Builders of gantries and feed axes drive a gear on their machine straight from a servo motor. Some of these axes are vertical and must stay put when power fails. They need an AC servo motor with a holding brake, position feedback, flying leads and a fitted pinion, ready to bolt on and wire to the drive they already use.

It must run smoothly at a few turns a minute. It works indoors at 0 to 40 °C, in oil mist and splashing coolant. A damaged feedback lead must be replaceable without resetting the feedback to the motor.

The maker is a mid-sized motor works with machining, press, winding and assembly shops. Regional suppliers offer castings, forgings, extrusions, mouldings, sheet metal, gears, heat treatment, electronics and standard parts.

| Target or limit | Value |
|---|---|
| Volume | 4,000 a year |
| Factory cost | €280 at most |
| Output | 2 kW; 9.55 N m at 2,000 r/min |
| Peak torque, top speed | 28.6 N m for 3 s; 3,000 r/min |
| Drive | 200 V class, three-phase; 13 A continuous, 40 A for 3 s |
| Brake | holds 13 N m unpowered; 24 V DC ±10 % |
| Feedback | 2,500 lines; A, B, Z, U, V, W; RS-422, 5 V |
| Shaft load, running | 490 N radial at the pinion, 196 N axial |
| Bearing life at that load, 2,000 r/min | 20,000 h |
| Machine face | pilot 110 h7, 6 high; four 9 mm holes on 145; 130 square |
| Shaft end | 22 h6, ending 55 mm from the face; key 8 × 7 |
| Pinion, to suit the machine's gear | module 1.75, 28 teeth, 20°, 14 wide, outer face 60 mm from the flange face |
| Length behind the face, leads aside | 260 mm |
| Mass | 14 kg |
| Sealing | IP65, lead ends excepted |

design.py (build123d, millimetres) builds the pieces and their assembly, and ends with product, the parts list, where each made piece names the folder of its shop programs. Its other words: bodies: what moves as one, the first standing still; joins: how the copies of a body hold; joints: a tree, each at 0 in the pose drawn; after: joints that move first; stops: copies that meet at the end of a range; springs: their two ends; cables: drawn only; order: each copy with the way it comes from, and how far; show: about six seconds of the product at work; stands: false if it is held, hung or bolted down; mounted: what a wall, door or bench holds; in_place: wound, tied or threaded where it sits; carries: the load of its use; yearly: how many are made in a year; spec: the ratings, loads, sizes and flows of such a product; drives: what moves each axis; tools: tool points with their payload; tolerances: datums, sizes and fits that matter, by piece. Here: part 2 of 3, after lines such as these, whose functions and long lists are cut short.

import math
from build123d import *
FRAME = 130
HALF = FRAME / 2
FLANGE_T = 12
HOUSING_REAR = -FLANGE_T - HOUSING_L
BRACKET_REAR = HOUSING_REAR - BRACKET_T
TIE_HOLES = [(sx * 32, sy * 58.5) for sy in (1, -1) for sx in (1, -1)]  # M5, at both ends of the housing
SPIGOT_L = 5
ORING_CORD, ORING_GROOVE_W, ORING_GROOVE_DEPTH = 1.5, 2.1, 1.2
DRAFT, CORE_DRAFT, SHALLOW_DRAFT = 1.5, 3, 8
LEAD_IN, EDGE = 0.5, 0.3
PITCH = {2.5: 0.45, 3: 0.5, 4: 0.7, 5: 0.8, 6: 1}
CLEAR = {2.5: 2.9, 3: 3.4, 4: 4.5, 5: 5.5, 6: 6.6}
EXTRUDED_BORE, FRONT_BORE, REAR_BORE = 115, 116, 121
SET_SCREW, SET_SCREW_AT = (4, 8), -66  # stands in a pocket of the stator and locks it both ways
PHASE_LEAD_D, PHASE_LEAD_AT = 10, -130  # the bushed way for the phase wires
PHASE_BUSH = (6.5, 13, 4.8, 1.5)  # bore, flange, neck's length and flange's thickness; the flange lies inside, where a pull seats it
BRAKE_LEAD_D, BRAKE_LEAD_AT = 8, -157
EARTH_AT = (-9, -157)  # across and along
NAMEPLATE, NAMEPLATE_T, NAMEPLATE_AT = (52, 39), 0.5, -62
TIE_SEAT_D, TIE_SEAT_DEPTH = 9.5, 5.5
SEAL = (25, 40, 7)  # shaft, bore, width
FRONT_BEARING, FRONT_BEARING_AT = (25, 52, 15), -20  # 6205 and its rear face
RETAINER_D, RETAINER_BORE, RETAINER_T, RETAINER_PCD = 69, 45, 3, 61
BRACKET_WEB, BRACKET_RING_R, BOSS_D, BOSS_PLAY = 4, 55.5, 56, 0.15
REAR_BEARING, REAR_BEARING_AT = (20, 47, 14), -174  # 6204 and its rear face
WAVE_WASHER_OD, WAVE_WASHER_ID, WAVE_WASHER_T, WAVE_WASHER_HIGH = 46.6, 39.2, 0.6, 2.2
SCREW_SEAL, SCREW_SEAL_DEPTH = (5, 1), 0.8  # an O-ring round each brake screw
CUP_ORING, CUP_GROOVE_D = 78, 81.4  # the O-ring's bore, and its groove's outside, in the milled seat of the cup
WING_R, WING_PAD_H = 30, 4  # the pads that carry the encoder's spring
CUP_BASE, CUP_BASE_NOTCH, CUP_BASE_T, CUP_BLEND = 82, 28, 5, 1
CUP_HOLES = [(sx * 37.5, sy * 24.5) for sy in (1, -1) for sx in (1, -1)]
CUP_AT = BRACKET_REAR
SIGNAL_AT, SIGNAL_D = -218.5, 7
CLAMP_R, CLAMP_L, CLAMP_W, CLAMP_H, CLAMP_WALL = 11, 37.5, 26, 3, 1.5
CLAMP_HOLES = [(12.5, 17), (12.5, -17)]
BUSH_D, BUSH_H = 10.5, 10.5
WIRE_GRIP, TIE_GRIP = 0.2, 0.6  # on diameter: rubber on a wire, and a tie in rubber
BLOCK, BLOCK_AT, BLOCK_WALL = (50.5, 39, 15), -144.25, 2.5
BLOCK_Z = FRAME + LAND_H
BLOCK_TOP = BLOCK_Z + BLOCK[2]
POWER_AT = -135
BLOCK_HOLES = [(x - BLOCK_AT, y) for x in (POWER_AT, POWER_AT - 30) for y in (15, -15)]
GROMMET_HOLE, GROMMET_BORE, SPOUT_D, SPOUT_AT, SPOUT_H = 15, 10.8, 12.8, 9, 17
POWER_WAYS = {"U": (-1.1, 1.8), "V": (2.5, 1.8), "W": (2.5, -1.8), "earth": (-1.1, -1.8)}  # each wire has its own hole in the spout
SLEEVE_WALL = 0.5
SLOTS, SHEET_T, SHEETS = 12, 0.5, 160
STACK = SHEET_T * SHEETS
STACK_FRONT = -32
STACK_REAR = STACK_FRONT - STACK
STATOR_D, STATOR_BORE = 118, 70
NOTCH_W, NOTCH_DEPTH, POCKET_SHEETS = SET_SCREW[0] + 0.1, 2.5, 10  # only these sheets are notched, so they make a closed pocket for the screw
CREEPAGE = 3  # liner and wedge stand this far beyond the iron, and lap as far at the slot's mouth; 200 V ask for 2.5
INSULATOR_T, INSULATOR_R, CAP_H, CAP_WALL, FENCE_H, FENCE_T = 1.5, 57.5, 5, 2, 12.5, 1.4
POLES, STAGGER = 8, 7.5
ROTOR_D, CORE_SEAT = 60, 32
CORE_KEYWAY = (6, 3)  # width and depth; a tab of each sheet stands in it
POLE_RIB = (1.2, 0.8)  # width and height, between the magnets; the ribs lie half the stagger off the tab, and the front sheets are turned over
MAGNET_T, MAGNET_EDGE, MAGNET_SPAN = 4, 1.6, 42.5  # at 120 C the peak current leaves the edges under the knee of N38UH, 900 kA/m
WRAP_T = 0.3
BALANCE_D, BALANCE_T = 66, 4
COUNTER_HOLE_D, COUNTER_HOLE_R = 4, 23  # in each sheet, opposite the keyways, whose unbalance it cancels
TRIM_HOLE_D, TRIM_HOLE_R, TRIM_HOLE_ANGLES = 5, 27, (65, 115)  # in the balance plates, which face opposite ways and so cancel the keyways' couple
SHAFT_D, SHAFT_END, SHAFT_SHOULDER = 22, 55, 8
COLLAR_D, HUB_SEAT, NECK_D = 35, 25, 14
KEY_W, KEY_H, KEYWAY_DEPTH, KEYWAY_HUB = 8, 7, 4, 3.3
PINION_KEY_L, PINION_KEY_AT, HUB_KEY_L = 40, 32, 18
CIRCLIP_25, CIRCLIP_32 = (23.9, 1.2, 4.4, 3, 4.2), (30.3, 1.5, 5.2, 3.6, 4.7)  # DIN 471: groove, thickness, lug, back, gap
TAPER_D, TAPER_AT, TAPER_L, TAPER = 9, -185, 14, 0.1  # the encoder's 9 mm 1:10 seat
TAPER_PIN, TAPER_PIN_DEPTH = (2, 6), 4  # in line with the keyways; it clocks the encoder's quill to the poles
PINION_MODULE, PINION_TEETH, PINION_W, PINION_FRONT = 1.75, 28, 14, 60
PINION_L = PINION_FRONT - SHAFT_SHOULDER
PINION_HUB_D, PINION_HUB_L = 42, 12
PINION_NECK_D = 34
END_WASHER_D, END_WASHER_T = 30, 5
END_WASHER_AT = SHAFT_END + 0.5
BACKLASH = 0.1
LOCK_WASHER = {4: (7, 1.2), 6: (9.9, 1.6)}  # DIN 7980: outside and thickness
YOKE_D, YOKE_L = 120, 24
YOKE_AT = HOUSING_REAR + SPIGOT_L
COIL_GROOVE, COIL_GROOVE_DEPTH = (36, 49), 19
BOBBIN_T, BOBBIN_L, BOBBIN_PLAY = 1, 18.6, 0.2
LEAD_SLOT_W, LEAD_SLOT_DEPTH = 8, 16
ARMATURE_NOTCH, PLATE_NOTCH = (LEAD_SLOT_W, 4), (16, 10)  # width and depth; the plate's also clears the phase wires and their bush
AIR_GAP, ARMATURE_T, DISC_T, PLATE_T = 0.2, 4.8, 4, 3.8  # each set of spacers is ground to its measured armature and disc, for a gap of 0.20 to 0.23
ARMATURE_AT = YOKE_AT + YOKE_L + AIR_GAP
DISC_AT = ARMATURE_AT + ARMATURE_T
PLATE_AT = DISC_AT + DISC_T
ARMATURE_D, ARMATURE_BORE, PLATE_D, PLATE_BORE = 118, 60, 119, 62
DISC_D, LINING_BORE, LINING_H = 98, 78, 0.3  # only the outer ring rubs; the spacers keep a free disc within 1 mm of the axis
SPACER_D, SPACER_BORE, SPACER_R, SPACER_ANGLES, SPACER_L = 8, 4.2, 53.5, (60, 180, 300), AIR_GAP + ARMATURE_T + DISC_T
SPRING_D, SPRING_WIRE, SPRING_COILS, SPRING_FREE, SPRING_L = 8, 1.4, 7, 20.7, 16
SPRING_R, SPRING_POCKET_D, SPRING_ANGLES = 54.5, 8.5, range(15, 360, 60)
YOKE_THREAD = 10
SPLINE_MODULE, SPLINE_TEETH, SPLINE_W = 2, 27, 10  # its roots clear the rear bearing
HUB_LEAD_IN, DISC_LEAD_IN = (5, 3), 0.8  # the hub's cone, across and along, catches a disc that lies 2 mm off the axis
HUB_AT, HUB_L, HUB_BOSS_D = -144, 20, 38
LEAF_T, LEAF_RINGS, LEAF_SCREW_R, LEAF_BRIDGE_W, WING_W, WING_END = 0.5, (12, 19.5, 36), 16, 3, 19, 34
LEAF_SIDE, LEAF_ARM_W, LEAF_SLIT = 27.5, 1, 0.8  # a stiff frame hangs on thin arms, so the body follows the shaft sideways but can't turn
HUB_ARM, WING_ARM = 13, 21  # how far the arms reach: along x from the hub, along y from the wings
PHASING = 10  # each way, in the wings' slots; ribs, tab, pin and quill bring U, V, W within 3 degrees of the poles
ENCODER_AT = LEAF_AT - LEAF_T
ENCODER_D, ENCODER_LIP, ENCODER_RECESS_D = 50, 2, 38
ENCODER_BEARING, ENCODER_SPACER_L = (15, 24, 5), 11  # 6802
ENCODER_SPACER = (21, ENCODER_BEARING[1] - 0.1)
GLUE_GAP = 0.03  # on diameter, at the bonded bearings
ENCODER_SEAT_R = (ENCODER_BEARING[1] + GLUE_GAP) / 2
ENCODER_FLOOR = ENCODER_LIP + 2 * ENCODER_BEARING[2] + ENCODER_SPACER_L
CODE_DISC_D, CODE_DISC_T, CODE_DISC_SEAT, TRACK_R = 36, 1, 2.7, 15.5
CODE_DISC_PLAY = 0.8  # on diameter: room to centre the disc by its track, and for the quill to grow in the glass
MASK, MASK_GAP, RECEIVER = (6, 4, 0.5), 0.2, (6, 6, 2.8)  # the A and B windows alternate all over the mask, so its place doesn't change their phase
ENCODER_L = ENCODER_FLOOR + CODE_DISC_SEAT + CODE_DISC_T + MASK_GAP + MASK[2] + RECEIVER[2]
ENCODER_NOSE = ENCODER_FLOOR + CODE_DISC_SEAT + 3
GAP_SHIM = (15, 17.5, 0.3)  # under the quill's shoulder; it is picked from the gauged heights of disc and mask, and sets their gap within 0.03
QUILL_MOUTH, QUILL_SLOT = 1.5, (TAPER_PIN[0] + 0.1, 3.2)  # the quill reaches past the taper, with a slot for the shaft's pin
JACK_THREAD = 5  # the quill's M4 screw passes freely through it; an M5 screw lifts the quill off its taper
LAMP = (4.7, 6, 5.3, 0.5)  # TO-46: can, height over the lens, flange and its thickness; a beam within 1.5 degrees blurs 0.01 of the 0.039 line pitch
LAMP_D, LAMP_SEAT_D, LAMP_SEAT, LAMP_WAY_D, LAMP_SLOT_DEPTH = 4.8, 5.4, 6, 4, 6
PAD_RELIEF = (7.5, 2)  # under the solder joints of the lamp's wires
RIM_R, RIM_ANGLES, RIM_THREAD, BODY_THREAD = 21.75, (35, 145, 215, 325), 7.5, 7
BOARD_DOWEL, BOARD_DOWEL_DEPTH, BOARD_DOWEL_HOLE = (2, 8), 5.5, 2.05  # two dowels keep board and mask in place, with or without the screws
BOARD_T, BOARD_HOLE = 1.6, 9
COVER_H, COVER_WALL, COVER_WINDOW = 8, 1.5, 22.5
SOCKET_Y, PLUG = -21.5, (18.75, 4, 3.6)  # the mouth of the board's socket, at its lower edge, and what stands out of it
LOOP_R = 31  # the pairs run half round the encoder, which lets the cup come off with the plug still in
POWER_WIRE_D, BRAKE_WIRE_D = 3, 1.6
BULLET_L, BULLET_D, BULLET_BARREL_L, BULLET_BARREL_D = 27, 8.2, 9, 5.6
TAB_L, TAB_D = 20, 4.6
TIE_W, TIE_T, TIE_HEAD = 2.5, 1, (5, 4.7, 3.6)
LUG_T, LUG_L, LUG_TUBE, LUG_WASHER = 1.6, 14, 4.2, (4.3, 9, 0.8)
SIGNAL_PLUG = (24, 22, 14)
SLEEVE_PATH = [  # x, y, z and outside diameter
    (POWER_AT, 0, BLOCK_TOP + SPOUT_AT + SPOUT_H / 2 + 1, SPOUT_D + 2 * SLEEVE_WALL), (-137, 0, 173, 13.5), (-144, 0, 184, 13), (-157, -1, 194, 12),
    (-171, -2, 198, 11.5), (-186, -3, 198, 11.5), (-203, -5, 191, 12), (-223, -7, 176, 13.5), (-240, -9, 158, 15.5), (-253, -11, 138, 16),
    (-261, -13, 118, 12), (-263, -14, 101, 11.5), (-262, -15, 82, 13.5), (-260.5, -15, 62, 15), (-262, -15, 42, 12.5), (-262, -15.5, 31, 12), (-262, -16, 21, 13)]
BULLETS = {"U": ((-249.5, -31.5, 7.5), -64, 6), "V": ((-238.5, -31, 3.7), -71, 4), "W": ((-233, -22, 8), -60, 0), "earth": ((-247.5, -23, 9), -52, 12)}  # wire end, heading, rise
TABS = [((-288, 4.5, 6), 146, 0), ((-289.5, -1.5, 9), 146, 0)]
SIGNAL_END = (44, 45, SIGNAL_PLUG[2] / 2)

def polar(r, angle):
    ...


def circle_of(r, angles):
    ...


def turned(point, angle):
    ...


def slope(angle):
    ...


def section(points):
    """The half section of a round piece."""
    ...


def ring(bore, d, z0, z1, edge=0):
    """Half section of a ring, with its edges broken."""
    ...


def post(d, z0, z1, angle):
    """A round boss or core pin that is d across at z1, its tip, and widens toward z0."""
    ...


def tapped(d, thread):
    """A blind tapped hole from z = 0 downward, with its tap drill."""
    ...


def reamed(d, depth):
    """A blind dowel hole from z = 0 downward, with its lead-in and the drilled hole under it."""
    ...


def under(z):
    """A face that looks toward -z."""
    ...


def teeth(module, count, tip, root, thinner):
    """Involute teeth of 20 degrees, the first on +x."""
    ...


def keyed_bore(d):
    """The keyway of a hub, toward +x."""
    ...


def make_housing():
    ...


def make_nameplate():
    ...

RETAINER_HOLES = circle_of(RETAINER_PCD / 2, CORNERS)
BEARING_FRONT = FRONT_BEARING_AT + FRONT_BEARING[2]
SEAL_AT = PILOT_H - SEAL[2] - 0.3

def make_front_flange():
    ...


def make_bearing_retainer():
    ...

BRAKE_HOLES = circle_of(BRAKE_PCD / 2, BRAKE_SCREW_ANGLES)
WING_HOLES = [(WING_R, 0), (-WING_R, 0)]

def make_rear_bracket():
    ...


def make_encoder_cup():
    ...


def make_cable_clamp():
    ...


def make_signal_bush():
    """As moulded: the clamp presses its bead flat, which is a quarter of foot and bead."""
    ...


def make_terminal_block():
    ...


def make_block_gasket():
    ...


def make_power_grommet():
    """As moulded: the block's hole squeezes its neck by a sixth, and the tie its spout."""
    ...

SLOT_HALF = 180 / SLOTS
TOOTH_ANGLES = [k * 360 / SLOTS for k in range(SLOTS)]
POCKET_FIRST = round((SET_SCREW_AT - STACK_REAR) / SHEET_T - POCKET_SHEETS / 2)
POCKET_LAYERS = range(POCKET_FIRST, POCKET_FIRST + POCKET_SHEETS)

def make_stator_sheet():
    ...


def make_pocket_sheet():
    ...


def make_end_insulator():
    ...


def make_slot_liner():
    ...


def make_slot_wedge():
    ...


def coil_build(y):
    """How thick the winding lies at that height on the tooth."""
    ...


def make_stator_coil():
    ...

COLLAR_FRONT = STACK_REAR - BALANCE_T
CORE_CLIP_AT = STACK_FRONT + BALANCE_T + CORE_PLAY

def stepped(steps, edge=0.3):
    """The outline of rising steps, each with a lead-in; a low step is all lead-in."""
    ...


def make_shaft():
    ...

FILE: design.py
def make_rotor_sheet():
    tab, reach, relief = CORE_KEYWAY[0] - 0.2, CORE_KEYWAY[1] - 0.4, 2
    with BuildPart() as sheet:
        with BuildSketch() as flat:
            Circle(ROTOR_D / 2)
            with PolarLocations(ROTOR_D / 2, POLES, 180 / POLES - STAGGER / 2):
                Rectangle(2 * POLE_RIB[1], POLE_RIB[0])
            fillet([v for v in flat.vertices() if abs(v.Y) > 1], SHEET_T / 2)
            Circle(CORE_SEAT / 2, mode=Mode.SUBTRACT)
            with Locations((0, -COUNTER_HOLE_R)):
                Circle(COUNTER_HOLE_D / 2, mode=Mode.SUBTRACT)
            with Locations((0, CORE_SEAT / 2)):
                RectangleRounded(tab, 2 * reach, 0.5)
                with GridLocations(tab + relief, 0, 2, 1):
                    SlotOverall(1.5 * relief, relief, rotation=90, mode=Mode.SUBTRACT)
        extrude(amount=SHEET_T)
    return sheet.part


def make_magnet():
    r, a = ROTOR_D / 2, MAGNET_SPAN / 2
    with BuildPart() as magnet:
        with BuildSketch() as loaf:
            with BuildLine():
                seat = ThreePointArc(polar(r, -a), (r, 0), polar(r, a))
                crown = ThreePointArc(polar(r + MAGNET_EDGE, -a), (r + MAGNET_T, 0), polar(r + MAGNET_EDGE, a))
                Line(seat @ 0, crown @ 0)
                Line(seat @ 1, crown @ 1)
            make_face()
            fillet(loaf.vertices(), EDGE)
        extrude(amount=STACK / 2)
    return magnet.part


def plain_ring(bore, d, length, edge=0):
    with BuildPart() as piece:
        revolve(section(ring(bore, d, 0, length, edge)), Axis.Z)
    return piece.part


def make_magnet_wrap():
    return plain_ring(ROTOR_D + 2 * MAGNET_T, ROTOR_D + 2 * (MAGNET_T + WRAP_T), STACK)


def make_balance_plate():
    with BuildPart() as plate:
        revolve(section(ring(CORE_SEAT, BALANCE_D, 0, BALANCE_T, LEAD_IN)), Axis.Z)
        with Locations(*circle_of(TRIM_HOLE_R, TRIM_HOLE_ANGLES)):
            Hole(TRIM_HOLE_D / 2)
    return plate.part


PINION_TIP = PINION_MODULE * (PINION_TEETH + 2) / 2
PINION_GEAR_AT = PINION_L - PINION_W
PINION_FLOOR = END_WASHER_AT - SHAFT_SHOULDER
PINION_OUTSIDE = stepped([(PINION_NECK_D, 0, PINION_GEAR_AT - PINION_HUB_L), (PINION_HUB_D, PINION_GEAR_AT - PINION_HUB_L, PINION_GEAR_AT), (2 * PINION_TIP, PINION_GEAR_AT, PINION_L)])
PINION_INSIDE = [(END_WASHER_D / 2 + 0.5, PINION_L), (END_WASHER_D / 2 + 0.5, PINION_FLOOR), (SHAFT_D / 2, PINION_FLOOR), (SHAFT_D / 2, 0.4), (SHAFT_D / 2 + 0.4, 0)]


def make_pinion():
    with BuildPart() as pinion:
        with BuildSketch(Plane.XY.offset(PINION_GEAR_AT)):
            add(teeth(PINION_MODULE, PINION_TEETH, PINION_TIP, PINION_TIP - 2.25 * PINION_MODULE, BACKLASH))
        extrude(amount=PINION_W)
        Cylinder(PINION_HUB_D / 2, PINION_GEAR_AT, align=(Align.CENTER, Align.CENTER, Align.MIN))
        revolve(section([*PINION_OUTSIDE[:-2], (PINION_TIP + 0.3, PINION_GEAR_AT + 1.2), (PINION_TIP + 0.3, PINION_L), *PINION_INSIDE]), Axis.Z, mode=Mode.INTERSECT)
        extrude(keyed_bore(SHAFT_D), PINION_L, mode=Mode.SUBTRACT)
    return pinion.part


def make_end_washer():
    return plain_ring(CLEAR[6], END_WASHER_D, END_WASHER_T, EDGE)


# ---- Brake

SPACER_HOLES = circle_of(SPACER_R, SPACER_ANGLES)
SPRING_HOLES = circle_of(SPRING_R, SPRING_ANGLES)
SPRING_POCKET_DEPTH = SPRING_L - AIR_GAP
SPLINE_TIP = SPLINE_MODULE * (SPLINE_TEETH + 2) / 2
DISC_BORE_R = SPLINE_TIP - 1.75 * SPLINE_MODULE
HUB_CONE = [(SPLINE_TIP - HUB_LEAD_IN[0], 0), (SPLINE_TIP, HUB_LEAD_IN[1])]


def make_brake_yoke():
    with BuildPart() as yoke:
        revolve(section(ring(BOSS_D, YOKE_D, 0, YOKE_L, LEAD_IN)), Axis.Z)
        revolve(section(ring(2 * COIL_GROOVE[0], 2 * COIL_GROOVE[1], YOKE_L - COIL_GROOVE_DEPTH, YOKE_L)), Axis.Z, mode=Mode.SUBTRACT)
        with Locations((0, (COIL_GROOVE[1] + YOKE_D / 2) / 2, YOKE_L)):
            Box(LEAD_SLOT_W, 20, 2 * LEAD_SLOT_DEPTH, mode=Mode.SUBTRACT)
        with Locations((0, 0, YOKE_L)):
            with Locations(*SPRING_HOLES):
                Hole(SPRING_POCKET_D / 2, SPRING_POCKET_DEPTH)
            with Locations(*SPACER_HOLES):
                add(tapped(4, YOKE_THREAD), mode=Mode.SUBTRACT)
        with Locations(under(0)), Locations(*[(x, -y) for x, y in BRAKE_HOLES]):
            add(tapped(4, YOKE_THREAD), mode=Mode.SUBTRACT)
    return yoke.part


BOBBIN_R = (COIL_GROOVE[0] + BOBBIN_PLAY, COIL_GROOVE[1] - BOBBIN_PLAY)


def make_brake_bobbin():
    a, b, t, h = *BOBBIN_R, BOBBIN_T, BOBBIN_L
    with BuildPart() as bobbin:
        revolve(section([(a, 0), (b, 0), (b, t), (a + t + 0.2, t + 0.15), (a + t + 0.2, h - t - 0.15), (b, h - t), (b, h), (a + 0.2, h)]), Axis.Z)
    return bobbin.part


def make_brake_coil():
    return plain_ring(2 * (BOBBIN_R[0] + BOBBIN_T + 0.2), 2 * BOBBIN_R[1] - 0.4, BOBBIN_L - 2 * (BOBBIN_T + 0.15))


def make_brake_spring():
    return plain_ring(SPRING_D - 2 * SPRING_WIRE, SPRING_D, SPRING_L)


def make_brake_spacer():
    return plain_ring(SPACER_BORE, SPACER_D, SPACER_L, EDGE)


def notched_ring(bore, d, notch):
    """The coil's leads lie in the notch while the brake goes into the housing."""
    with BuildSketch() as flat:
        Circle(d / 2)
        Circle(bore / 2, mode=Mode.SUBTRACT)
        with Locations((0, d / 2)):
            RectangleRounded(notch[0], 2 * notch[1], 2, mode=Mode.SUBTRACT)
    return flat.sketch


def make_armature():
    with BuildPart() as armature:
        with BuildSketch() as flat:
            add(notched_ring(ARMATURE_BORE, ARMATURE_D, ARMATURE_NOTCH))
            with PolarLocations(SPACER_R + 5, 3, SPACER_ANGLES[0]):
                SlotCenterToCenter(10, SPACER_D + 0.4, mode=Mode.SUBTRACT)
            fillet([v for v in flat.vertices() if math.hypot(v.X, v.Y) > ARMATURE_D / 2 - 0.01 and v.X < ARMATURE_D / 2 - 0.01], 1)
        extrude(amount=ARMATURE_T)
    return armature.part


def make_brake_plate():
    with BuildPart() as plate:
        extrude(notched_ring(PLATE_BORE, PLATE_D, PLATE_NOTCH), PLATE_T)
        with Locations(*SPACER_HOLES):
            Hole(CLEAR[4] / 2)
    return plate.part


def make_friction_disc(stock=0):
    lining, r = LINING_BORE / 2, DISC_D / 2
    face = [(DISC_BORE_R - 0.2, LINING_H + DISC_LEAD_IN + 0.2), (DISC_BORE_R + DISC_LEAD_IN, LINING_H), (lining - LINING_H, LINING_H), (lining + stock, -stock), (r, -stock)]
    with BuildPart() as disc:
        revolve(section([*face, *[(x, DISC_T - z) for x, z in face[::-1]]]), Axis.Z)
        extrude(teeth(SPLINE_MODULE, SPLINE_TEETH, SPLINE_TIP + 0.4, DISC_BORE_R, -BACKLASH), DISC_T, dir=(0, 0, 1), mode=Mode.SUBTRACT)
    return disc.part


def make_brake_hub():
    with BuildPart() as hub:
        extrude(teeth(SPLINE_MODULE, SPLINE_TEETH, SPLINE_TIP, SPLINE_TIP - 2.25 * SPLINE_MODULE, BACKLASH), SPLINE_W, dir=(0, 0, 1))
        Cylinder(HUB_BOSS_D / 2, HUB_L, align=(Align.CENTER, Align.CENTER, Align.MIN))
        revolve(section([(HUB_SEAT / 2, 0), HUB_CONE[0], (SPLINE_TIP + 1, HUB_LEAD_IN[1] * (1 + 1 / HUB_LEAD_IN[0])), (SPLINE_TIP + 1, HUB_L), (HUB_SEAT / 2 + LEAD_IN, HUB_L), (HUB_SEAT / 2, HUB_L - LEAD_IN)]), Axis.Z, mode=Mode.INTERSECT)
        extrude(keyed_bore(HUB_SEAT), HUB_L, mode=Mode.SUBTRACT)
    return hub.part


# ---- Encoder: z runs rearward from the body's front face

RIM_HOLES = circle_of(RIM_R, RIM_ANGLES)
DOWEL_HOLES = [(RIM_R, 0), (-RIM_R, 0)]
BODY_SCREWS = circle_of(LEAF_SCREW_R, (30, 150, 270))
ENCODER_INSIDE = [(ENCODER_RECESS_D / 2, ENCODER_L), (ENCODER_RECESS_D / 2, ENCODER_FLOOR), (ENCODER_SEAT_R + EDGE, ENCODER_FLOOR), (ENCODER_SEAT_R, ENCODER_FLOOR - EDGE),
                  (ENCODER_SEAT_R, ENCODER_LIP), (ENCODER_BEARING[1] / 2 - 1, ENCODER_LIP), (ENCODER_BEARING[1] / 2 - 1, 0)]
ENCODER_FRONT = [(LEAF_RINGS[1], 0), (LEAF_RINGS[1], 1), (ENCODER_D / 2 - LEAD_IN, 1), (ENCODER_D / 2, 1 + LEAD_IN)]
QUILL_START, QUILL_TAPER_L = ENCODER_AT - TAPER_AT - QUILL_MOUTH, QUILL_MOUTH + TAPER_L + 1
QUILL_OUTSIDE = stepped([(ENCODER_BEARING[0] - GLUE_GAP, QUILL_START, ENCODER_FLOOR + GAP_SHIM[2]), (17, ENCODER_FLOOR + GAP_SHIM[2], ENCODER_FLOOR + 1),
                         (26, ENCODER_FLOOR + 1, ENCODER_FLOOR + CODE_DISC_SEAT)], 0.2)
QUILL_NOSE = stepped([(ENCODER_BEARING[0] - CODE_DISC_PLAY, ENCODER_NOSE, ENCODER_FLOOR + CODE_DISC_SEAT)], 0.2)
QUILL_BORE = TAPER_D + QUILL_MOUTH * TAPER
QUILL_TAPER = [(QUILL_BORE / 2 + 0.3, QUILL_START), ((QUILL_BORE - 0.3 * TAPER) / 2, QUILL_START + 0.3), ((QUILL_BORE - QUILL_TAPER_L * TAPER) / 2, QUILL_START + QUILL_TAPER_L)]


def leaf_windows():
    """They free the hub from the frame, but for a bridge to each pair of arms."""
    hub = LEAF_RINGS[1]
    with BuildSketch() as windows:
        Circle(hub + LEAF_SLIT)
        Rectangle(2 * HUB_ARM, 2 * (hub + LEAF_SLIT))
        Circle(hub, mode=Mode.SUBTRACT)
        Rectangle(LEAF_BRIDGE_W, 3 * hub, mode=Mode.SUBTRACT)
        fillet([v for v in windows.vertices() if abs(v.Y) > 1], LEAF_SLIT / 2)
    return windows.sketch


def make_encoder_leaf():
    bore, hub, frame = LEAF_RINGS
    with BuildPart() as leaf:
        with BuildSketch() as flat:
            Circle(frame)
            Rectangle(2 * LEAF_SIDE, 3 * frame, mode=Mode.INTERSECT)
            RectangleRounded(2 * WING_END, WING_W, 4)
            fillet([v for v in flat.vertices() if abs(abs(v.X) - LEAF_SIDE) < 1e-4], 1.5)
            add(leaf_windows(), mode=Mode.SUBTRACT)
            for outside, reach, angle in ((hub + 2 * LEAF_SLIT + LEAF_ARM_W, HUB_ARM, 90), (LEAF_SIDE - LEAF_ARM_W, WING_ARM, 0)):
                with PolarLocations(outside - LEAF_SLIT / 2, 2, angle):
                    SlotOverall(2 * reach, LEAF_SLIT, rotation=90, mode=Mode.SUBTRACT)
            for a in (0, 180):
                SlotArc(Edge.make_three_point_arc(*[polar(WING_R, a + b) for b in (-PHASING, 0, PHASING)]), CLEAR[3], mode=Mode.SUBTRACT)
            Circle(bore, mode=Mode.SUBTRACT)
            with Locations(*BODY_SCREWS):
                Circle(CLEAR[3] / 2, mode=Mode.SUBTRACT)
        extrude(amount=LEAF_T)
    return leaf.part


def make_encoder_body():
    with BuildPart() as body:
        revolve(section([*ENCODER_FRONT, (ENCODER_D / 2, ENCODER_L), *ENCODER_INSIDE]), Axis.Z)
        with Locations((0, 0, ENCODER_L)):
            with Locations(*RIM_HOLES):
                add(tapped(2.5, RIM_THREAD), mode=Mode.SUBTRACT)
            with Locations(*DOWEL_HOLES):
                add(reamed(BOARD_DOWEL[0], BOARD_DOWEL_DEPTH), mode=Mode.SUBTRACT)
        with Locations(under(0)):
            with Locations(*[(x, -y) for x, y in BODY_SCREWS]):
                add(tapped(3, BODY_THREAD), mode=Mode.SUBTRACT)
            with Locations((0, -TRACK_R)):
                CounterBoreHole(LAMP_D / 2, LAMP_SEAT_D / 2, ENCODER_FLOOR - LAMP_SEAT)
            with Locations((0, -RIM_R)):
                Hole(LAMP_WAY_D / 2)  # the lamp's wires return to the board
        with BuildSketch():
            with Locations((0, (TRACK_R + RIM_R) / 2)):
                SlotCenterToCenter(RIM_R - TRACK_R, LAMP_WAY_D, rotation=90)
        extrude(amount=LAMP_SLOT_DEPTH, mode=Mode.SUBTRACT)
        with BuildSketch(Plane.XY.offset(ENCODER_L)):
            with Locations((0, RIM_R)):
                SlotOverall(PAD_RELIEF[0], LAMP_WAY_D)
        extrude(amount=-PAD_RELIEF[1], mode=Mode.SUBTRACT)
    return body.part


def make_encoder_quill():
    with BuildPart() as quill:
        revolve(section([*QUILL_OUTSIDE, *QUILL_NOSE[::-1], (JACK_THREAD / 2, ENCODER_NOSE), (JACK_THREAD / 2, QUILL_TAPER[-1][1]), *QUILL_TAPER[::-1]]), Axis.Z)
        half, deep = QUILL_SLOT[0] / 2, QUILL_START + QUILL_SLOT[1]
        flank = [(half + LEAD_IN, QUILL_START), (half, QUILL_START + LEAD_IN), (half, deep)]
        extrude(section([*flank, *[(-x, z) for x, z in flank[::-1]]]), ENCODER_BEARING[0], dir=(0, 1, 0), mode=Mode.SUBTRACT)
    return quill.part


def make_encoder_spacer():
    return plain_ring(*ENCODER_SPACER, ENCODER_SPACER_L, EDGE)


def make_code_disc():
    return plain_ring(ENCODER_BEARING[0], CODE_DISC_D, CODE_DISC_T)


def make_encoder_board():
    with BuildPart() as board:
        with BuildSketch():
            Circle(ENCODER_D / 2)
            Circle(BOARD_HOLE / 2, mode=Mode.SUBTRACT)
            with Locations(*RIM_HOLES):
                Circle(2.7 / 2, mode=Mode.SUBTRACT)
            with Locations(*DOWEL_HOLES):
                Circle(BOARD_DOWEL_HOLE / 2, mode=Mode.SUBTRACT)
        extrude(amount=BOARD_T)
    return board.part


def cover_window():
    """Wall and roof are cut away round the plug, so that a finger reaches its latch."""
    with BuildPart() as window:
        with BuildSketch():
            with Locations((0, SOCKET_Y + 3)):
                Rectangle(COVER_WINDOW, ENCODER_D / 4, align=(Align.CENTER, Align.MAX))
        extrude(amount=COVER_H, taper=CORE_DRAFT)
    return window.part


def make_encoder_cover():
    r, roof = ENCODER_D / 2, COVER_H - COVER_WALL
    with BuildPart() as cover:
        revolve(section([(r, 0), (r - COVER_H * slope(1), COVER_H, 0.5), (BOARD_HOLE / 2, COVER_H), (BOARD_HOLE / 2, roof), (r - COVER_WALL - roof * slope(1), roof, 0.5), (r - COVER_WALL, 0)]), Axis.Z)
        with Locations(*RIM_HOLES):
            add(post(5.4, roof + 0.5, 0, 1))
            Hole(CLEAR[2.5] / 2)
        add(cover_window(), mode=Mode.SUBTRACT)
    return cover.part


# ---- Bought pieces

def slab(size):
    with BuildPart() as piece:
        Box(*size, align=(Align.CENTER, Align.CENTER, Align.MIN))
    return piece.part


def make_mask():
    return slab(MASK)


def make_receiver():
    return slab(RECEIVER)


def make_board_plug():
    with BuildPart() as plug:
        Box(*PLUG, align=(Align.CENTER, Align.MIN, Align.MIN))
        with Locations((0, PLUG[1] / 2, PLUG[2])):
            Box(6, PLUG[1], 1.6)  # the latch, which keys it
    return plug.part


def make_signal_plug():
    length, w, h = SIGNAL_PLUG
    with BuildPart() as plug:
        Box(length, w, h, align=(Align.MIN, Align.CENTER, Align.CENTER))
        fillet(plug.edges().filter_by(Axis.X), 1)
        with Locations((length / 2, 0, h / 2)):
            Box(length / 2, 4, 4)  # the latch, which keys it
        with Locations(Plane.YZ.offset(length)), GridLocations(4.2, 4.2, 5, 3):
            Box(3.4, 3.4, 16, mode=Mode.SUBTRACT)
    return plug.part


def make_lamp():
    (can, high, flange, thick), lens = LAMP, 2.1
    with BuildPart() as lamp:
        revolve(section([(0, 0), (flange / 2, 0), (flange / 2, thick), (can / 2, thick), (can / 2, high - 1.5), (0, high - 1.5)]), Axis.Z)
        with Locations((0, 0, high - lens)):
            Sphere(lens, arc_size1=0, align=(Align.CENTER, Align.CENTER, Align.MIN))  # the collimating lens
        with Locations((-1.27, 0, -2), (1.27, 0, -2)):
            Box(0.5, 0.5, 4)
    return lamp.part


def ball_track(size, play=0):
    bore, d, w = size
    with BuildPart() as track:
        with Locations((0, 0, w / 2)):
            Torus((bore + d) / 4, 0.14 * (d - bore) + play)
    return track.part


def make_bearing_inner(size):
    bore, d, w = size
    with BuildPart() as inner:
        revolve(section(ring(bore, bore + 0.32 * (d - bore), 0, w, min(w / 16, 0.8))), Axis.Z)
        add(ball_track(size, 0.02), mode=Mode.SUBTRACT)
    return inner.part


def make_bearing_outer(size):
    """The outer ring with its balls and its two seals."""
    bore, d, w = size
    lip, land, r, edge = (bore + 0.34 * (d - bore)) / 2, (d - 0.3 * (d - bore)) / 2, d / 2, min(w / 16, 0.8)
    with BuildPart() as outer:
        revolve(section([(lip, 0.3), (land, 0.3), (land, 0), (r - edge, 0), (r, edge), (r, w - edge), (r - edge, w), (land, w), (land, w - 0.3), (lip, w - 0.3)]), Axis.Z)
        add(ball_track(size))
    return outer.part


def make_shaft_seal():
    r, h, w = SEAL[0] / 2, (SEAL[1] - SEAL[0]) / 2, SEAL[2]
    case = [(0.93, 0), (1, 0.1), (1, 0.9), (0.93, 1), (0.76, 1), (0.72, 0.95), (0.72, 0.28)]
    lip = [(0.3, 0.28), (0.25, 0.42), (0.3, 0.56), (0.3, 0.76), (0.36, 0.8), (0.36, 0.88), (0.3, 0.95), (0.23, 0.95), (0, 0.72), (0.205, 0.28), (0.22, 0)]
    with BuildPart() as seal:
        revolve(section([*[(r + a * h, b * w) for a, b in case], *[(r + a * w, b * w) for a, b in lip]]), Axis.Z)
        with Locations((0, 0, 0.66 * w)):
            Torus(r + 0.34 * w, 0.07 * w)  # garter spring
    return seal.part


def make_o_ring(bore, cord=ORING_CORD):
    with BuildPart() as o_ring:
        Torus((bore + cord) / 2, cord / 2)
    return o_ring.part


def make_wave_washer():
    wave = (WAVE_WASHER_HIGH - WAVE_WASHER_T) / 2
    rims = [Edge.make_spline([(*polar(d / 2, a), wave + wave * math.cos(math.radians(3 * a))) for a in range(0, 360, 10)], periodic=True) for d in (WAVE_WASHER_ID, WAVE_WASHER_OD)]
    with BuildPart() as washer:
        extrude(Face.make_surface_from_curves(*rims), amount=WAVE_WASHER_T, dir=(0, 0, 1))
    return washer.part


def make_circlip(groove, thick, lug, back, gap):
    inner, hole = groove / 2, 0.46 * lug
    with BuildPart() as clip:
        with BuildSketch():
            with Locations((0, 0.2 * back)):
                Circle(inner + 0.8 * back)
            with Locations((0, -0.6 * inner)):
                Rectangle(gap + 4 * hole, inner + lug, align=(Align.CENTER, Align.MAX))
            Circle(inner + lug, mode=Mode.INTERSECT)
            Circle(inner, mode=Mode.SUBTRACT)
            Rectangle(gap, 2 * inner, align=(Align.CENTER, Align.MAX), mode=Mode.SUBTRACT)
            with Locations(*circle_of(inner + lug - hole, (253.5, 286.5))):
                Circle(hole / 2, mode=Mode.SUBTRACT)
        extrude(amount=thick)
    return clip.part


def make_key(length):
    with BuildPart() as key:
        with BuildSketch():
            SlotOverall(length, KEY_W)
        extrude(amount=KEY_H)
        chamfer(key.edges().filter_by(Plane.XY), 0.3)
    return key.part


def shank(d, length):
    return [(d / 2, 0.6 * PITCH[d] - length), (d / 2 - 0.6 * PITCH[d], -length), (0, -length)]


def make_cap_screw(d, length):
    head, key = {4: (7, 3), 5: (8.5, 4), 6: (10, 5)}[d]
    with BuildPart() as screw:
        revolve(section([(0, d), (head / 2 - 0.08 * d, d), (head / 2, 0.9 * d), (head / 2, 0), (d / 2, 0), *shank(d, length)]), Axis.Z)
        with BuildSketch(Plane.XY.offset(d)):
            RegularPolygon(key / 2, 6, major_radius=False)
        extrude(amount=-0.55 * d, mode=Mode.SUBTRACT)
    return screw.part


def make_set_screw(d, length):
    with BuildPart() as screw:
        revolve(section([(0, 0), (d / 2, 0), *shank(d, length)]), Axis.Z)
        with BuildSketch():
            RegularPolygon(d / 4, 6, major_radius=False)
        extrude(amount=-0.6 * d, mode=Mode.SUBTRACT)
    return screw.part


def make_button_screw(d, length):
    with BuildPart() as screw:
        revolve(section([(0, 0.55 * d), (0.39 * d, 0.55 * d), (0.8 * d, 0.34 * d, 0.8 * d), (0.95 * d, 0.08 * d), (0.95 * d, 0), (d / 2, 0), *shank(d, length)]), Axis.Z)
        with BuildSketch(Plane.XY.offset(0.55 * d)):
            RegularPolygon(1.25, 6, major_radius=False)
        extrude(amount=-1.3, mode=Mode.SUBTRACT)
    return screw.part


def make_sunk_screw(d, length):
    with BuildPart() as screw:
        revolve(section([(0, 0), (1.12 * d, 0), (d / 2, -0.62 * d), *shank(d, length)]), Axis.Z)
        with BuildSketch():
            RegularPolygon(1.25, 6, major_radius=False)
        extrude(amount=-1.76, mode=Mode.SUBTRACT)
    return screw.part


def make_pan_screw(d, length):
    head, high = {2.5: (5, 2.1), 3: (5.6, 2.4), 4: (8, 3.1)}[d]
    with BuildPart() as screw:
        revolve(section([(0, high), (head / 2, high, 0.55 * high), (head / 2, 0), (d / 2, 0), *shank(d, length)]), Axis.Z)
        with BuildSketch(Plane.XY.offset(high)):
            Rectangle(d, d / 4)
            Rectangle(d / 4, d)
        extrude(amount=-0.55 * high, mode=Mode.SUBTRACT)
    return screw.part


def make_lock_washer(d):
    outside, thick = LOCK_WASHER[d]
    with BuildPart() as washer:
        revolve(section(ring(d + 0.1, outside, 0, thick)), Axis.Z)
        with Locations(Location((outside / 2, 0, thick / 2), (30, 0, 0))):
            Box(outside / 2, 0.25, 4 * thick, mode=Mode.SUBTRACT)
    return washer.part


def make_earth_lug():
    with BuildPart() as lug:
        with BuildSketch():
            Circle(4)
            with Locations((LUG_L / 4, 0)):
                Rectangle(LUG_L / 2 + 2, LUG_TUBE)
            Circle(4.3 / 2, mode=Mode.SUBTRACT)
        extrude(amount=LUG_T)
        with BuildSketch(Plane.YZ.offset(LUG_L)):
            with Locations((0, LUG_TUBE / 2 + 0.1)):
                Circle(LUG_TUBE / 2)
                Circle(1.3, mode=Mode.SUBTRACT)
        extrude(amount=-LUG_L / 2)
    return lug.part


def make_lead_bush():
    r = BRAKE_LEAD_D / 2
    with BuildPart() as bush:
        revolve(section([(2, -4.8), (r - EDGE, -4.8), (r + 0.2, -4), (r + 0.2, 0), (r + 0.5, 0), (r + 0.5, 1), (2, 1, 0.6)]), Axis.Z)
    return bush.part


def make_phase_bush():
    bore, d, length, flange = PHASE_BUSH
    neck = PHASE_LEAD_D / 2 + 0.2
    with BuildPart() as bush:
        revolve(section([(bore / 2, -length - flange), (d / 2, -length - flange, 0.8), (d / 2, -length), (neck, -length), (neck, -0.8), (neck - LEAD_IN, 0), (bore / 2, 0, 0.8)]), Axis.Z)
    return bush.part


def make_dowel(d, length):
    with BuildPart() as dowel:
        Cylinder(d / 2, length, align=(Align.CENTER, Align.CENTER, Align.MIN))
        chamfer(dowel.edges().filter_by(GeomType.CIRCLE), d / 10)
    return dowel.part


def make_cable_tie(bundle):
    r, (length, w, h) = bundle / 2, TIE_HEAD
    with BuildPart() as tie:
        revolve(section(ring(bundle, bundle + 2 * TIE_T, -TIE_W / 2, TIE_W / 2)), Axis.Z)
        with BuildSketch(Plane.YZ.offset(r + TIE_T / 2)):
            RectangleRounded(length, w, 1)
        extrude(amount=h)
        with BuildSketch(Plane.YZ.offset(r + TIE_T / 2 + h)):
            Rectangle(TIE_T, TIE_W)  # the tail, cut short
        extrude(amount=1)
    return tie.part


def make_bullet_sleeve():
    barrel, r = BULLET_BARREL_D / 2, BULLET_D / 2
    with BuildPart() as sleeve:
        revolve(section([(2, 0), (barrel, 0), (barrel, 4), (barrel - 0.4, 5), (barrel - 0.4, 6.5), (barrel, 7), (barrel, BULLET_BARREL_L - 1), (r, BULLET_BARREL_L + 1), (r, BULLET_L),
                         (r - 0.6, BULLET_L), (r - 0.6, BULLET_BARREL_L + 2), (2, BULLET_BARREL_L)]), Axis.Z)
    return sleeve.part


def make_bullet_socket():
    with BuildPart() as socket:
        revolve(section([(1.2, 0), (2, 0), (2, BULLET_BARREL_L), (2.4, BULLET_BARREL_L + 2), (2.4, BULLET_L - 5), (2, BULLET_L - 5), (2, BULLET_BARREL_L + 2), (1.2, BULLET_BARREL_L)]), Axis.Z)
    return socket.part


def make_tab_sleeve():
    with BuildPart() as sleeve:
        revolve(section([(1.2, 0), (1.7, 0), (1.7, 6), (TAB_D / 2, 8), (TAB_D / 2, TAB_L), (TAB_D / 2 - 0.5, TAB_L), (TAB_D / 2 - 0.5, 8), (1.2, 6)]), Axis.Z)
    return sleeve.part


def make_tab_pin():
    with BuildPart() as pin:
        revolve(section([(0.7, 0), (1.2, 0), (1.2, 7), (0.9, 8), (0.9, TAB_L - 4, 0.6), (0, TAB_L - 4), (0, 5), (0.7, 5)]), Axis.Z)
    return pin.part


def sleeve_stations():
    """A plane square to the sleeve at each point of its path, and its diameter there."""
    points = [Vector(p[:3]) for p in SLEEVE_PATH]
    ways = [Vector(0, 0, 1), *[(b - p).normalized() + (p - a).normalized() for a, p, b in zip(points, points[1:], points[2:])], Vector(0, 0, -1)]
    return [(Plane(p, x_dir=Vector(0, 1, 0).cross(w), z_dir=w), row[3]) for p, w, row in zip(points, ways, SLEEVE_PATH)]

def make_power_sleeve():
    stations = sleeve_stations()
    first, d = stations[0]
    rise = first.origin.Z - BLOCK_TOP - SPOUT_AT
    stations = [(first.offset(-rise * k), d) for k in (1, 0.66, 0.33)] + stations
    with BuildPart() as sleeve:
        for wall, mode in ((0, Mode.ADD), (SLEEVE_WALL, Mode.SUBTRACT)):
            for plane, d in stations:
                with BuildSketch(plane):
                    Circle(d / 2 - wall)
            loft(mode=mode)
    return sleeve.part


# ---- Places

MOTOR = Plane((0, 0, HALF), x_dir=(0, 1, 0), z_dir=(1, 0, 0)).location
BACKWARD = Rot(0, 180, 0)
ENCODER = MOTOR * Pos(0, 0, ENCODER_AT) * BACKWARD
ON_PAD = Pos(SIGNAL_AT, 0, HALF + CUP_BASE / 2)
ON_BLOCK = Pos(BLOCK_AT, 0, BLOCK_TOP)
MAGNET_PLACES = [(row, (row - 0.5) * STAGGER + k * 360 / POLES) for row in (0, 1) for k in range(POLES)]
UNDER_PHASE_BUSH = FRAME - PHASE_BUSH[2] - PHASE_BUSH[3]
ON_EARTH = Pos(EARTH_AT[1], EARTH_AT[0], FRAME) * Rot(0, 0, 15)


def at(z, xy=(0, 0), turn=0):
    return MOTOR * Pos(*xy, z) * Rot(0, 0, turn)


def lying(place, heading, rise):
    return Pos(*place) * Rot(0, 0, heading) * Rot(0, 90 - rise, 0)


def pointing(terminal):
    level, up = polar(1, terminal[2])
    return (*polar(level, terminal[1]), up)


def spot(place, *point):
    return [round(v, 3) for v in (place * Pos(*point)).position]


if __name__ == "__main__":
    stator_sheet, rotor_sheet, insulator, liner, coil = make_stator_sheet(), make_rotor_sheet(), make_end_insulator(), make_slot_liner(), make_stator_coil()
    pocket_sheet, wedge, board_dowel = make_pocket_sheet(), make_slot_wedge(), make_dowel(*BOARD_DOWEL)
    magnet, balance_plate, circlip, spring, spacer = make_magnet(), make_balance_plate(), make_circlip(*CIRCLIP_25), make_brake_spring(), make_brake_spacer()
    m5x16, m5_washer, m4x10, m4x20, m4x20_sunk = make_cap_screw(5, 16), plain_ring(5.3, 10, 1), make_button_screw(4, 10), make_cap_screw(4, 20), make_sunk_screw(4, 20)
    m3x5, m3x6, m3x10, m3x22 = (make_pan_screw(3, length) for length in (5, 6, 10, 22))
    m2_5x16, m4_lock_washer, sealing_ring, screw_seal = make_pan_screw(2.5, 16), make_lock_washer(4), plain_ring(3.5, 6, 1), make_o_ring(*SCREW_SEAL)
    small_inner, small_outer = make_bearing_inner(ENCODER_BEARING), make_bearing_outer(ENCODER_BEARING)
    bullet_sleeve, bullet_socket, tab_sleeve, tab_pin = make_bullet_sleeve(), make_bullet_socket(), make_tab_sleeve(), make_tab_pin()
    encoder_bearings = (ENCODER_LIP, ENCODER_FLOOR - ENCODER_BEARING[2])
    assembly = Compound(children=[
        at(-FLANGE_T) * make_housing(),  # Housing-1
        Pos(NAMEPLATE_AT, 0, FRAME) * make_nameplate(),  # Nameplate-1
        at(0) * make_front_flange(),  # Front flange-1
        *[at(-TIE_SEAT_DEPTH, p) * m5x16 for p in TIE_HOLES],  # Flange screw
        at(-FLANGE_T - SPIGOT_L / 2) * make_o_ring(FRONT_BORE - 3),  # Front O-ring-1
        at(SEAL_AT) * make_shaft_seal(),  # Shaft seal-1
        at(FRONT_BEARING_AT) * make_bearing_outer(FRONT_BEARING),  # Front bearing outer-1
        at(FRONT_BEARING_AT) * make_bearing_inner(FRONT_BEARING),  # Front bearing inner-1
        at(FRONT_BEARING_AT - RETAINER_T) * make_bearing_retainer(),  # Bearing retainer-1
        *[at(FRONT_BEARING_AT - RETAINER_T, p) * BACKWARD * m4x10 for p in RETAINER_HOLES],  # Retainer screw
        at(BRACKET_REAR) * make_rear_bracket(),  # Rear bracket-1
        *[at(BRACKET_REAR, p) * BACKWARD * m5_washer for p in TIE_HOLES],  # Bracket washer
        *[at(BRACKET_REAR - 1, p) * BACKWARD * m5x16 for p in TIE_HOLES],  # Bracket screw
        at(HOUSING_REAR + SPIGOT_L / 2) * make_o_ring(REAR_BORE - 3),  # Rear O-ring-1
        at(REAR_BEARING_AT) * make_bearing_outer(REAR_BEARING),  # Rear bearing outer-1
        at(REAR_BEARING_AT) * make_bearing_inner(REAR_BEARING),  # Rear bearing inner-1
        at(REAR_BEARING_AT - WAVE_WASHER_HIGH) * make_wave_washer(),  # Wave washer-1
        *[at(STACK_REAR + k * SHEET_T) * stator_sheet for k in range(SHEETS) if k not in POCKET_LAYERS],  # Stator sheet
        *[at(STACK_REAR + k * SHEET_T) * pocket_sheet for k in POCKET_LAYERS],  # Pocket sheet
        at(STACK_FRONT) * insulator,  # End insulator-1
        at(STACK_REAR) * BACKWARD * insulator,  # End insulator-2
        *[at(STACK_REAR - CREEPAGE, turn=a + SLOT_HALF) * liner for a in TOOTH_ANGLES],  # Slot liner
        *[at(STACK_REAR - CREEPAGE, turn=a + SLOT_HALF) * wedge for a in TOOTH_ANGLES],  # Slot wedge
        *[at(STACK_REAR + STACK / 2, turn=a) * coil for a in TOOTH_ANGLES],  # Stator coil
        at(SET_SCREW_AT, (NOTCH_DEPTH - STATOR_D / 2 - SET_SCREW[1], 0)) * Rot(0, -90, 0) * make_set_screw(*SET_SCREW),  # Stator screw-1
        at(0) * make_shaft(),  # Shaft-1
        at(TAPER_AT, (0, TAPER_D / 2 - TAPER_PIN_DEPTH)) * Rot(-90, 0, 0) * make_dowel(*TAPER_PIN),  # Taper pin-1
        *[at(STACK_REAR + k * SHEET_T) * rotor_sheet for k in range(SHEETS // 2)],  # Rotor sheet
        *[at(STACK_REAR + (k + 1) * SHEET_T) * BACKWARD * rotor_sheet for k in range(SHEETS // 2, SHEETS)],  # Rotor sheet
        *[at(z, turn=turn) * balance_plate for z, turn in ((COLLAR_FRONT, 0), (STACK_FRONT, 180))],  # Balance plate
        *[at(STACK_REAR + row * STACK / 2, turn=a) * magnet for row, a in MAGNET_PLACES],  # Magnet
        at(STACK_REAR) * make_magnet_wrap(),  # Magnet wrap-1
        *[at(z) * circlip for z in (BEARING_FRONT, HUB_AT - CIRCLIP_25[1])],  # Circlip
        at(CORE_CLIP_AT) * make_circlip(*CIRCLIP_32),  # Core circlip-1
        Pos(PINION_KEY_AT, 0, HALF + SHAFT_D / 2 - KEYWAY_DEPTH) * make_key(PINION_KEY_L),  # Pinion key-1
        at(SHAFT_SHOULDER, turn=90) * make_pinion(),  # Pinion-1
        at(END_WASHER_AT) * make_end_washer(),  # End washer-1
        at(END_WASHER_AT + END_WASHER_T) * make_lock_washer(6),  # Pinion lock washer-1
        at(END_WASHER_AT + END_WASHER_T + LOCK_WASHER[6][1]) * make_cap_screw(6, 16),  # Pinion screw-1
        Pos(HUB_AT + HUB_L / 2, 0, HALF + HUB_SEAT / 2 - KEYWAY_DEPTH) * make_key(HUB_KEY_L),  # Hub key-1
        at(HUB_AT, turn=90) * make_brake_hub(),  # Brake hub-1
        at(DISC_AT, turn=90) * make_friction_disc(),  # Friction disc-1
        at(YOKE_AT) * make_brake_yoke(),  # Brake yoke-1
        at(YOKE_AT + YOKE_L - COIL_GROOVE_DEPTH) * make_brake_bobbin(),  # Brake bobbin-1
        at(YOKE_AT + YOKE_L - COIL_GROOVE_DEPTH + BOBBIN_T + 0.15) * make_brake_coil(),  # Brake coil-1
        *[at(ARMATURE_AT - SPRING_L, p) * spring for p in SPRING_HOLES],  # Brake spring
        *[at(YOKE_AT + YOKE_L, p) * spacer for p in SPACER_HOLES],  # Brake spacer
        at(ARMATURE_AT) * make_armature(),  # Armature-1
        at(PLATE_AT) * make_brake_plate(),  # Brake plate-1
        *[at(PLATE_AT + PLATE_T, p) * m4x20 for p in SPACER_HOLES],  # Plate screw
        *[at(BRACKET_REAR, p) * BACKWARD * m4x20_sunk for p in BRAKE_HOLES],  # Brake screw
        *[at(YOKE_AT - SCREW_SEAL_DEPTH / 2, p) * screw_seal for p in BRAKE_HOLES],  # Brake screw seal
        ENCODER * Pos(0, 0, -LEAF_T) * make_encoder_leaf(),  # Encoder leaf-1
        *[ENCODER * Pos(*p, -LEAF_T) * BACKWARD * m3x6 for p in BODY_SCREWS],  # Leaf screw
        *[ENCODER * Pos(*p) * m3x5 for p in WING_HOLES],  # Wing screw
        ENCODER * make_encoder_body(),  # Encoder body-1
        *[ENCODER * Pos(0, 0, z) * small_outer for z in encoder_bearings],  # Encoder bearing outer
        *[ENCODER * Pos(0, 0, z) * small_inner for z in encoder_bearings],  # Encoder bearing inner
        ENCODER * Pos(0, 0, ENCODER_LIP + ENCODER_BEARING[2]) * make_encoder_spacer(),  # Encoder spacer-1
        ENCODER * make_encoder_quill(),  # Encoder quill-1
        ENCODER * Pos(0, 0, ENCODER_FLOOR) * plain_ring(*GAP_SHIM),  # Gap shim-1
        ENCODER * Pos(0, 0, ENCODER_FLOOR + CODE_DISC_SEAT) * make_code_disc(),  # Code disc-1
        ENCODER * Pos(0, 0, ENCODER_NOSE) * m4_lock_washer,  # Lock washer-1
        ENCODER * Pos(0, 0, ENCODER_NOSE + LOCK_WASHER[4][1]) * m4x20,  # Quill screw-1
        ENCODER * Pos(0, TRACK_R, ENCODER_FLOOR - LAMP_SEAT - LAMP[3]) * make_lamp(),  # Lamp-1
        ENCODER * Pos(0, TRACK_R, ENCODER_L - RECEIVER[2] - MASK[2]) * make_mask(),  # Mask-1
        ENCODER * Pos(0, TRACK_R, ENCODER_L - RECEIVER[2]) * make_receiver(),  # Receiver-1
        ENCODER * Pos(0, 0, ENCODER_L) * make_encoder_board(),  # Encoder board-1
        *[ENCODER * Pos(*p, ENCODER_L - BOARD_DOWEL_DEPTH) * board_dowel for p in DOWEL_HOLES],  # Board dowel
        ENCODER * Pos(0, SOCKET_Y, ENCODER_L + BOARD_T) * Rot(0, 0, 180) * make_board_plug(),  # Board plug-1
        ENCODER * Pos(0, 0, ENCODER_L + BOARD_T) * make_encoder_cover(),  # Encoder cover-1
        *[ENCODER * Pos(*p, ENCODER_L + BOARD_T + COVER_H) * m2_5x16 for p in RIM_HOLES],  # Cover screw
        at(BRACKET_REAR + ORING_GROOVE_DEPTH / 2) * make_o_ring(CUP_ORING),  # Cup O-ring-1
        at(CUP_AT) * make_encoder_cup(),  # Encoder cup-1
        *[at(CUP_AT - CUP_BASE_T, p) * BACKWARD * m3x10 for p in CUP_HOLES],  # Cup screw
        ON_PAD * make_signal_bush(),  # Signal bush-1
        ON_PAD * make_cable_clamp(),  # Cable clamp-1
        *[ON_PAD * Pos(*p, CLAMP_WALL) * m3x5 for p in CLAMP_HOLES],  # Clamp screw
        ON_PAD * Pos(0, 0, BUSH_H - 3.1) * Rot(0, 0, -125) * make_cable_tie(BUSH_D - TIE_GRIP),  # Signal tie-1
        Pos(*SIGNAL_END) * Rot(0, 0, 90) * make_signal_plug(),  # Signal plug-1
        Pos(BRAKE_LEAD_AT, 0, FRAME) * make_lead_bush(),  # Lead bush-1
        Pos(PHASE_LEAD_AT, 0, FRAME) * make_phase_bush(),  # Phase bush-1
        Pos(PHASE_LEAD_AT, 0, UNDER_PHASE_BUSH - TIE_HEAD[1] / 2) * Rot(0, 0, 30) * make_cable_tie(PHASE_BUSH[0]),  # Anchor tie-1
        ON_EARTH * make_earth_lug(),  # Earth lug-1
        ON_EARTH * Pos(0, 0, LUG_T) * plain_ring(*LUG_WASHER),  # Earth washer-1
        ON_EARTH * Pos(0, 0, LUG_T + LUG_WASHER[2]) * m4_lock_washer,  # Lock washer-2
        ON_EARTH * Pos(0, 0, LUG_T + LUG_WASHER[2] + LOCK_WASHER[4][1]) * make_pan_screw(4, 8),  # Earth screw-1
        Pos(BLOCK_AT, 0, FRAME) * make_block_gasket(),  # Block gasket-1
        Pos(BLOCK_AT, 0, BLOCK_Z) * make_terminal_block(),  # Terminal block-1
        *[ON_BLOCK * Pos(*p) * sealing_ring for p in BLOCK_HOLES],  # Block washer
        *[ON_BLOCK * Pos(*p, 1) * m3x22 for p in BLOCK_HOLES],  # Block screw
        Pos(POWER_AT, 0, BLOCK_TOP) * make_power_grommet(),  # Power grommet-1
        Pos(0, 0, 0) * make_power_sleeve(),  # Power sleeve-1
        Pos(POWER_AT, 0, BLOCK_TOP + SPOUT_H - 4) * Rot(0, 0, -22) * make_cable_tie(SPOUT_D + 2 * SLEEVE_WALL),  # Power tie-1
        *[lying(*b) * bullet_sleeve for b in BULLETS.values()],  # Bullet sleeve
        *[lying(*b) * bullet_socket for b in BULLETS.values()],  # Bullet socket
        *[lying(*t) * tab_sleeve for t in TABS],  # Brake terminal sleeve
        *[lying(*t) * tab_pin for t in TABS],  # Brake terminal pin
    ])


# ---- Wiring

def lead(d, finish, points, start, end):
    """A cable through these points; a point may bring its own direction."""
    places = [Vector(p[0] if len(p) == 2 else p) for p in points]
    ways = [Vector(start), *[(b - p).normalized() + (p - a).normalized() for a, p, b in zip(places, places[1:], places[2:])], Vector(end)]
    ways = [Vector(p[1]) if len(p) == 2 else w for p, w in zip(points, ways)]
    return {"d": d, "finish": finish, "through": [["frame", [round(v, 2) for v in p], [round(v, 3) for v in w.normalized()]] for p, w in zip(places, ways)]}


def in_sleeve(offset):
    """One wire's way from the grommet to the sleeve's end; the bundle makes half a twist."""
    stations = sleeve_stations()
    inside = [(plane.from_local_coords(turned(offset, 180 * k / (len(stations) - 1))), plane.z_dir) for k, (plane, d) in enumerate(stations)]
    return [*[((POWER_AT + offset[0], offset[1], BLOCK_TOP + z), UP) for z in (-2, SPOUT_AT)], *inside]


def on_coil(angle, r, end, lift=0):
    """A point on the front (1) or rear (-1) end turns."""
    return spot(MOTOR, *polar(r, angle), STACK_REAR + STACK / 2 + end * (STACK / 2 + CAP_H + coil_build(r) + lift))


def jumper(first, last, r, lift):
    """The sleeved winding wire from one coil to another, over the front end turns."""
    along = lambda angle, rise: (rise, *polar(1, angle + 90))
    steps = max(2, round((last - first) / 22))
    middle = [(on_coil(a, r, 1, lift), along(a, 0)) for a in (first + (last - first) * k / steps for k in range(1, steps))]
    return lead(JUMPER_D, "#efe9d6 plastic", [on_coil(first + 2, r, 1), *middle, on_coil(last - 2, r, 1)], along(first, 0.5), along(last, -0.5))


def phase_lead(name, finish, *loose):
    """From the rear end turns through the anchor tie and the bush, then through grommet and sleeve."""
    angle, side = PHASES[name][0], round(polar(2, PHASES[name][0])[0])
    x, y = polar(POWER_WIRE_D / math.sqrt(3), 120 * side)
    bushed = [((PHASE_LEAD_AT + x, y, z), UP) for z in (UNDER_PHASE_BUSH - (TIE_HEAD[1] + TIE_W) / 2, FRAME)]
    return lead(POWER_WIRE_D, finish, [on_coil(angle, 40, -1), *bushed, *in_sleeve(POWER_WAYS[name]), *loose, BULLETS[name][0]], (-0.6, -0.8 * side, 0.7), pointing(BULLETS[name]))


def brake_lead(offset, terminal):
    side = math.copysign(1, offset[1])
    y = side * 0.85
    way = [(BRAKE_LEAD_AT, y, HALF + BOBBIN_R[1] - 0.5), ((BRAKE_LEAD_AT, y, FRAME), UP), ((BRAKE_LEAD_AT + 6, y, FRAME + 6), (1, 0, 0)), ((POWER_AT - 11.5, y, FRAME + 6), (1, 0, 0))]
    loose = ((-275, -8 - 3 * side, 11 + side), (-0.8, 0.55, -0.2))
    return lead(BRAKE_WIRE_D, "#d9bd94 plastic", [*way, *in_sleeve(offset), loose, terminal[0]], UP, pointing(terminal))


def lamp_wire(x):
    turn, middle = (RIM_R - TRACK_R) / 2, (RIM_R + TRACK_R) / 2
    way = [(spot(ENCODER, x, TRACK_R, 2 + turn), (1, 0, 0)), (spot(ENCODER, x, middle, 2), UP), (spot(ENCODER, x, RIM_R, 2 + turn), (-1, 0, 0))]
    return lead(0.8, "red plastic", [spot(ENCODER, x, TRACK_R, ENCODER_FLOOR - LAMP_SEAT - LAMP[3] - 4), *way, spot(ENCODER, x, RIM_R, ENCODER_L)], (1, 0, 0), (-1, 0, 0))


def signal_pair(k):
    """From the jacket's end, down the slot and half round the encoder, in two layers, to the plug."""
    level, layer = SIGNAL_AT + PAIR_D / 2 * k, 1.3 * (k % 2)
    loop = [((level, y, HALF + z), (0, *polar(1, a + 90))) for a in (116, 160, 200, 226) for y, z in [polar(LOOP_R + layer, a)]]
    plug = spot(ENCODER, 2.5 * k, SOCKET_Y - PLUG[1], ENCODER_L + BOARD_T + PLUG[2] / 2)
    below = ((level, plug[1] - 5.5, HALF - LOOP_R - layer), (0, 1, 0))
    return lead(PAIR_D, "grey plastic", [(level, layer, JACKET_END), *loop, below, plug], DOWN, UP)


UP, DOWN = (0, 0, 1), (0, 0, -1)
JUMPER_D, PAIR_D = 2, 1.5
JACKET_END = HALF + CUP_BASE / 2 - 1
PHASES = {"U": (60, 41), "V": (90, 44.5), "W": (120, 48)}  # first tooth, and the radius at which its jumpers lie


def copies(name, count, first=1):
    return [f"{name}-{k}" for k in range(first, count + 1)]


def put(names, way, travel):
    return {"put": names if isinstance(names, list) else [names], "from": list(way), "travel": travel}


def made(folder, material, finish, **more):
    return {"folder": folder, "material": material, "finish": finish, **more}


def bought(name, material, finish, grams, **more):
    return {"bought": name, "material": material, "finish": finish, "grams": grams, **more}


def screw(name, finish="zinc steel"):
    return {"bought": name, "finish": finish}


FRONT, REAR = (1, 0, 0), (-1, 0, 0)
BLACK, CAST, SHEET = "#121214 paint", "aluminium A380", "electrical steel M400-50A"
PLAIN_SHEETS, ROTOR_SHEETS, MAGNETS = copies("Stator sheet", SHEETS - POCKET_SHEETS), copies("Rotor sheet", SHEETS), copies("Magnet", 2 * POLES)
STATOR_SHEETS = [*PLAIN_SHEETS[:POCKET_FIRST], *copies("Pocket sheet", POCKET_SHEETS), *PLAIN_SHEETS[POCKET_FIRST:]]
CIRCLIPS = [*copies("Circlip", 2), "Core circlip-1"]
# The bullets carry 11.4 A for good; the drive ends the 35 A peak after 3 s, which puts 3.7 J into a contact of 1 milliohm and warms it by 10 K
BULLET, TAB = "insulated bullet receptacle 4 mm, red, 2 mm2, 20 A", "bullet plug 1.8 mm with clear sleeve, 0.5 mm2, 3 A, for the 24 V supply"

product = {
    "name": "AC servo motor, 2 kW, 130 frame, with brake and pinion",
    "yearly": 4000,
    "pieces": {
        "Housing": made("housing", "aluminium 6063-T6", BLACK),
        "Nameplate": made("nameplate", "aluminium 1050-H14", "aluminium"),
        "Front flange": made("front_flange", CAST, BLACK),
        "Rear bracket": made("rear_bracket", CAST, BLACK),
        "Encoder cup": made("encoder_cup", CAST, "#323234 paint"),
        "Terminal block": made("terminal_block", CAST, "#1c1c1e paint"),
        "Block gasket": made("block_gasket", "rubber NBR", "black rubber"),
        "Power grommet": made("power_grommet", "rubber NBR", "black rubber"),
        "Signal bush": made("signal_bush", "rubber NBR", "black rubber"),
        "Cable clamp": made("cable_clamp", CAST, "#242426 paint"),
        "Bearing retainer": made("bearing_retainer", "structural steel S355", "zinc steel"),
        "Stator sheet": made("stator_sheet", SHEET, "steel"),
        "Pocket sheet": made("pocket_sheet", SHEET, "steel"),
        "Slot wedge": made("slot_wedge", "PBT-GF30 V0", "black plastic"),
        "End insulator": made("end_insulator", "PBT-GF30 V0", "black plastic"),
        "Slot liner": made("slot_liner", "PET", "#efe9d6 plastic"),  # class F, with aramid paper on both faces
        "Shaft": made("shaft", "steel C45", "bright steel"),
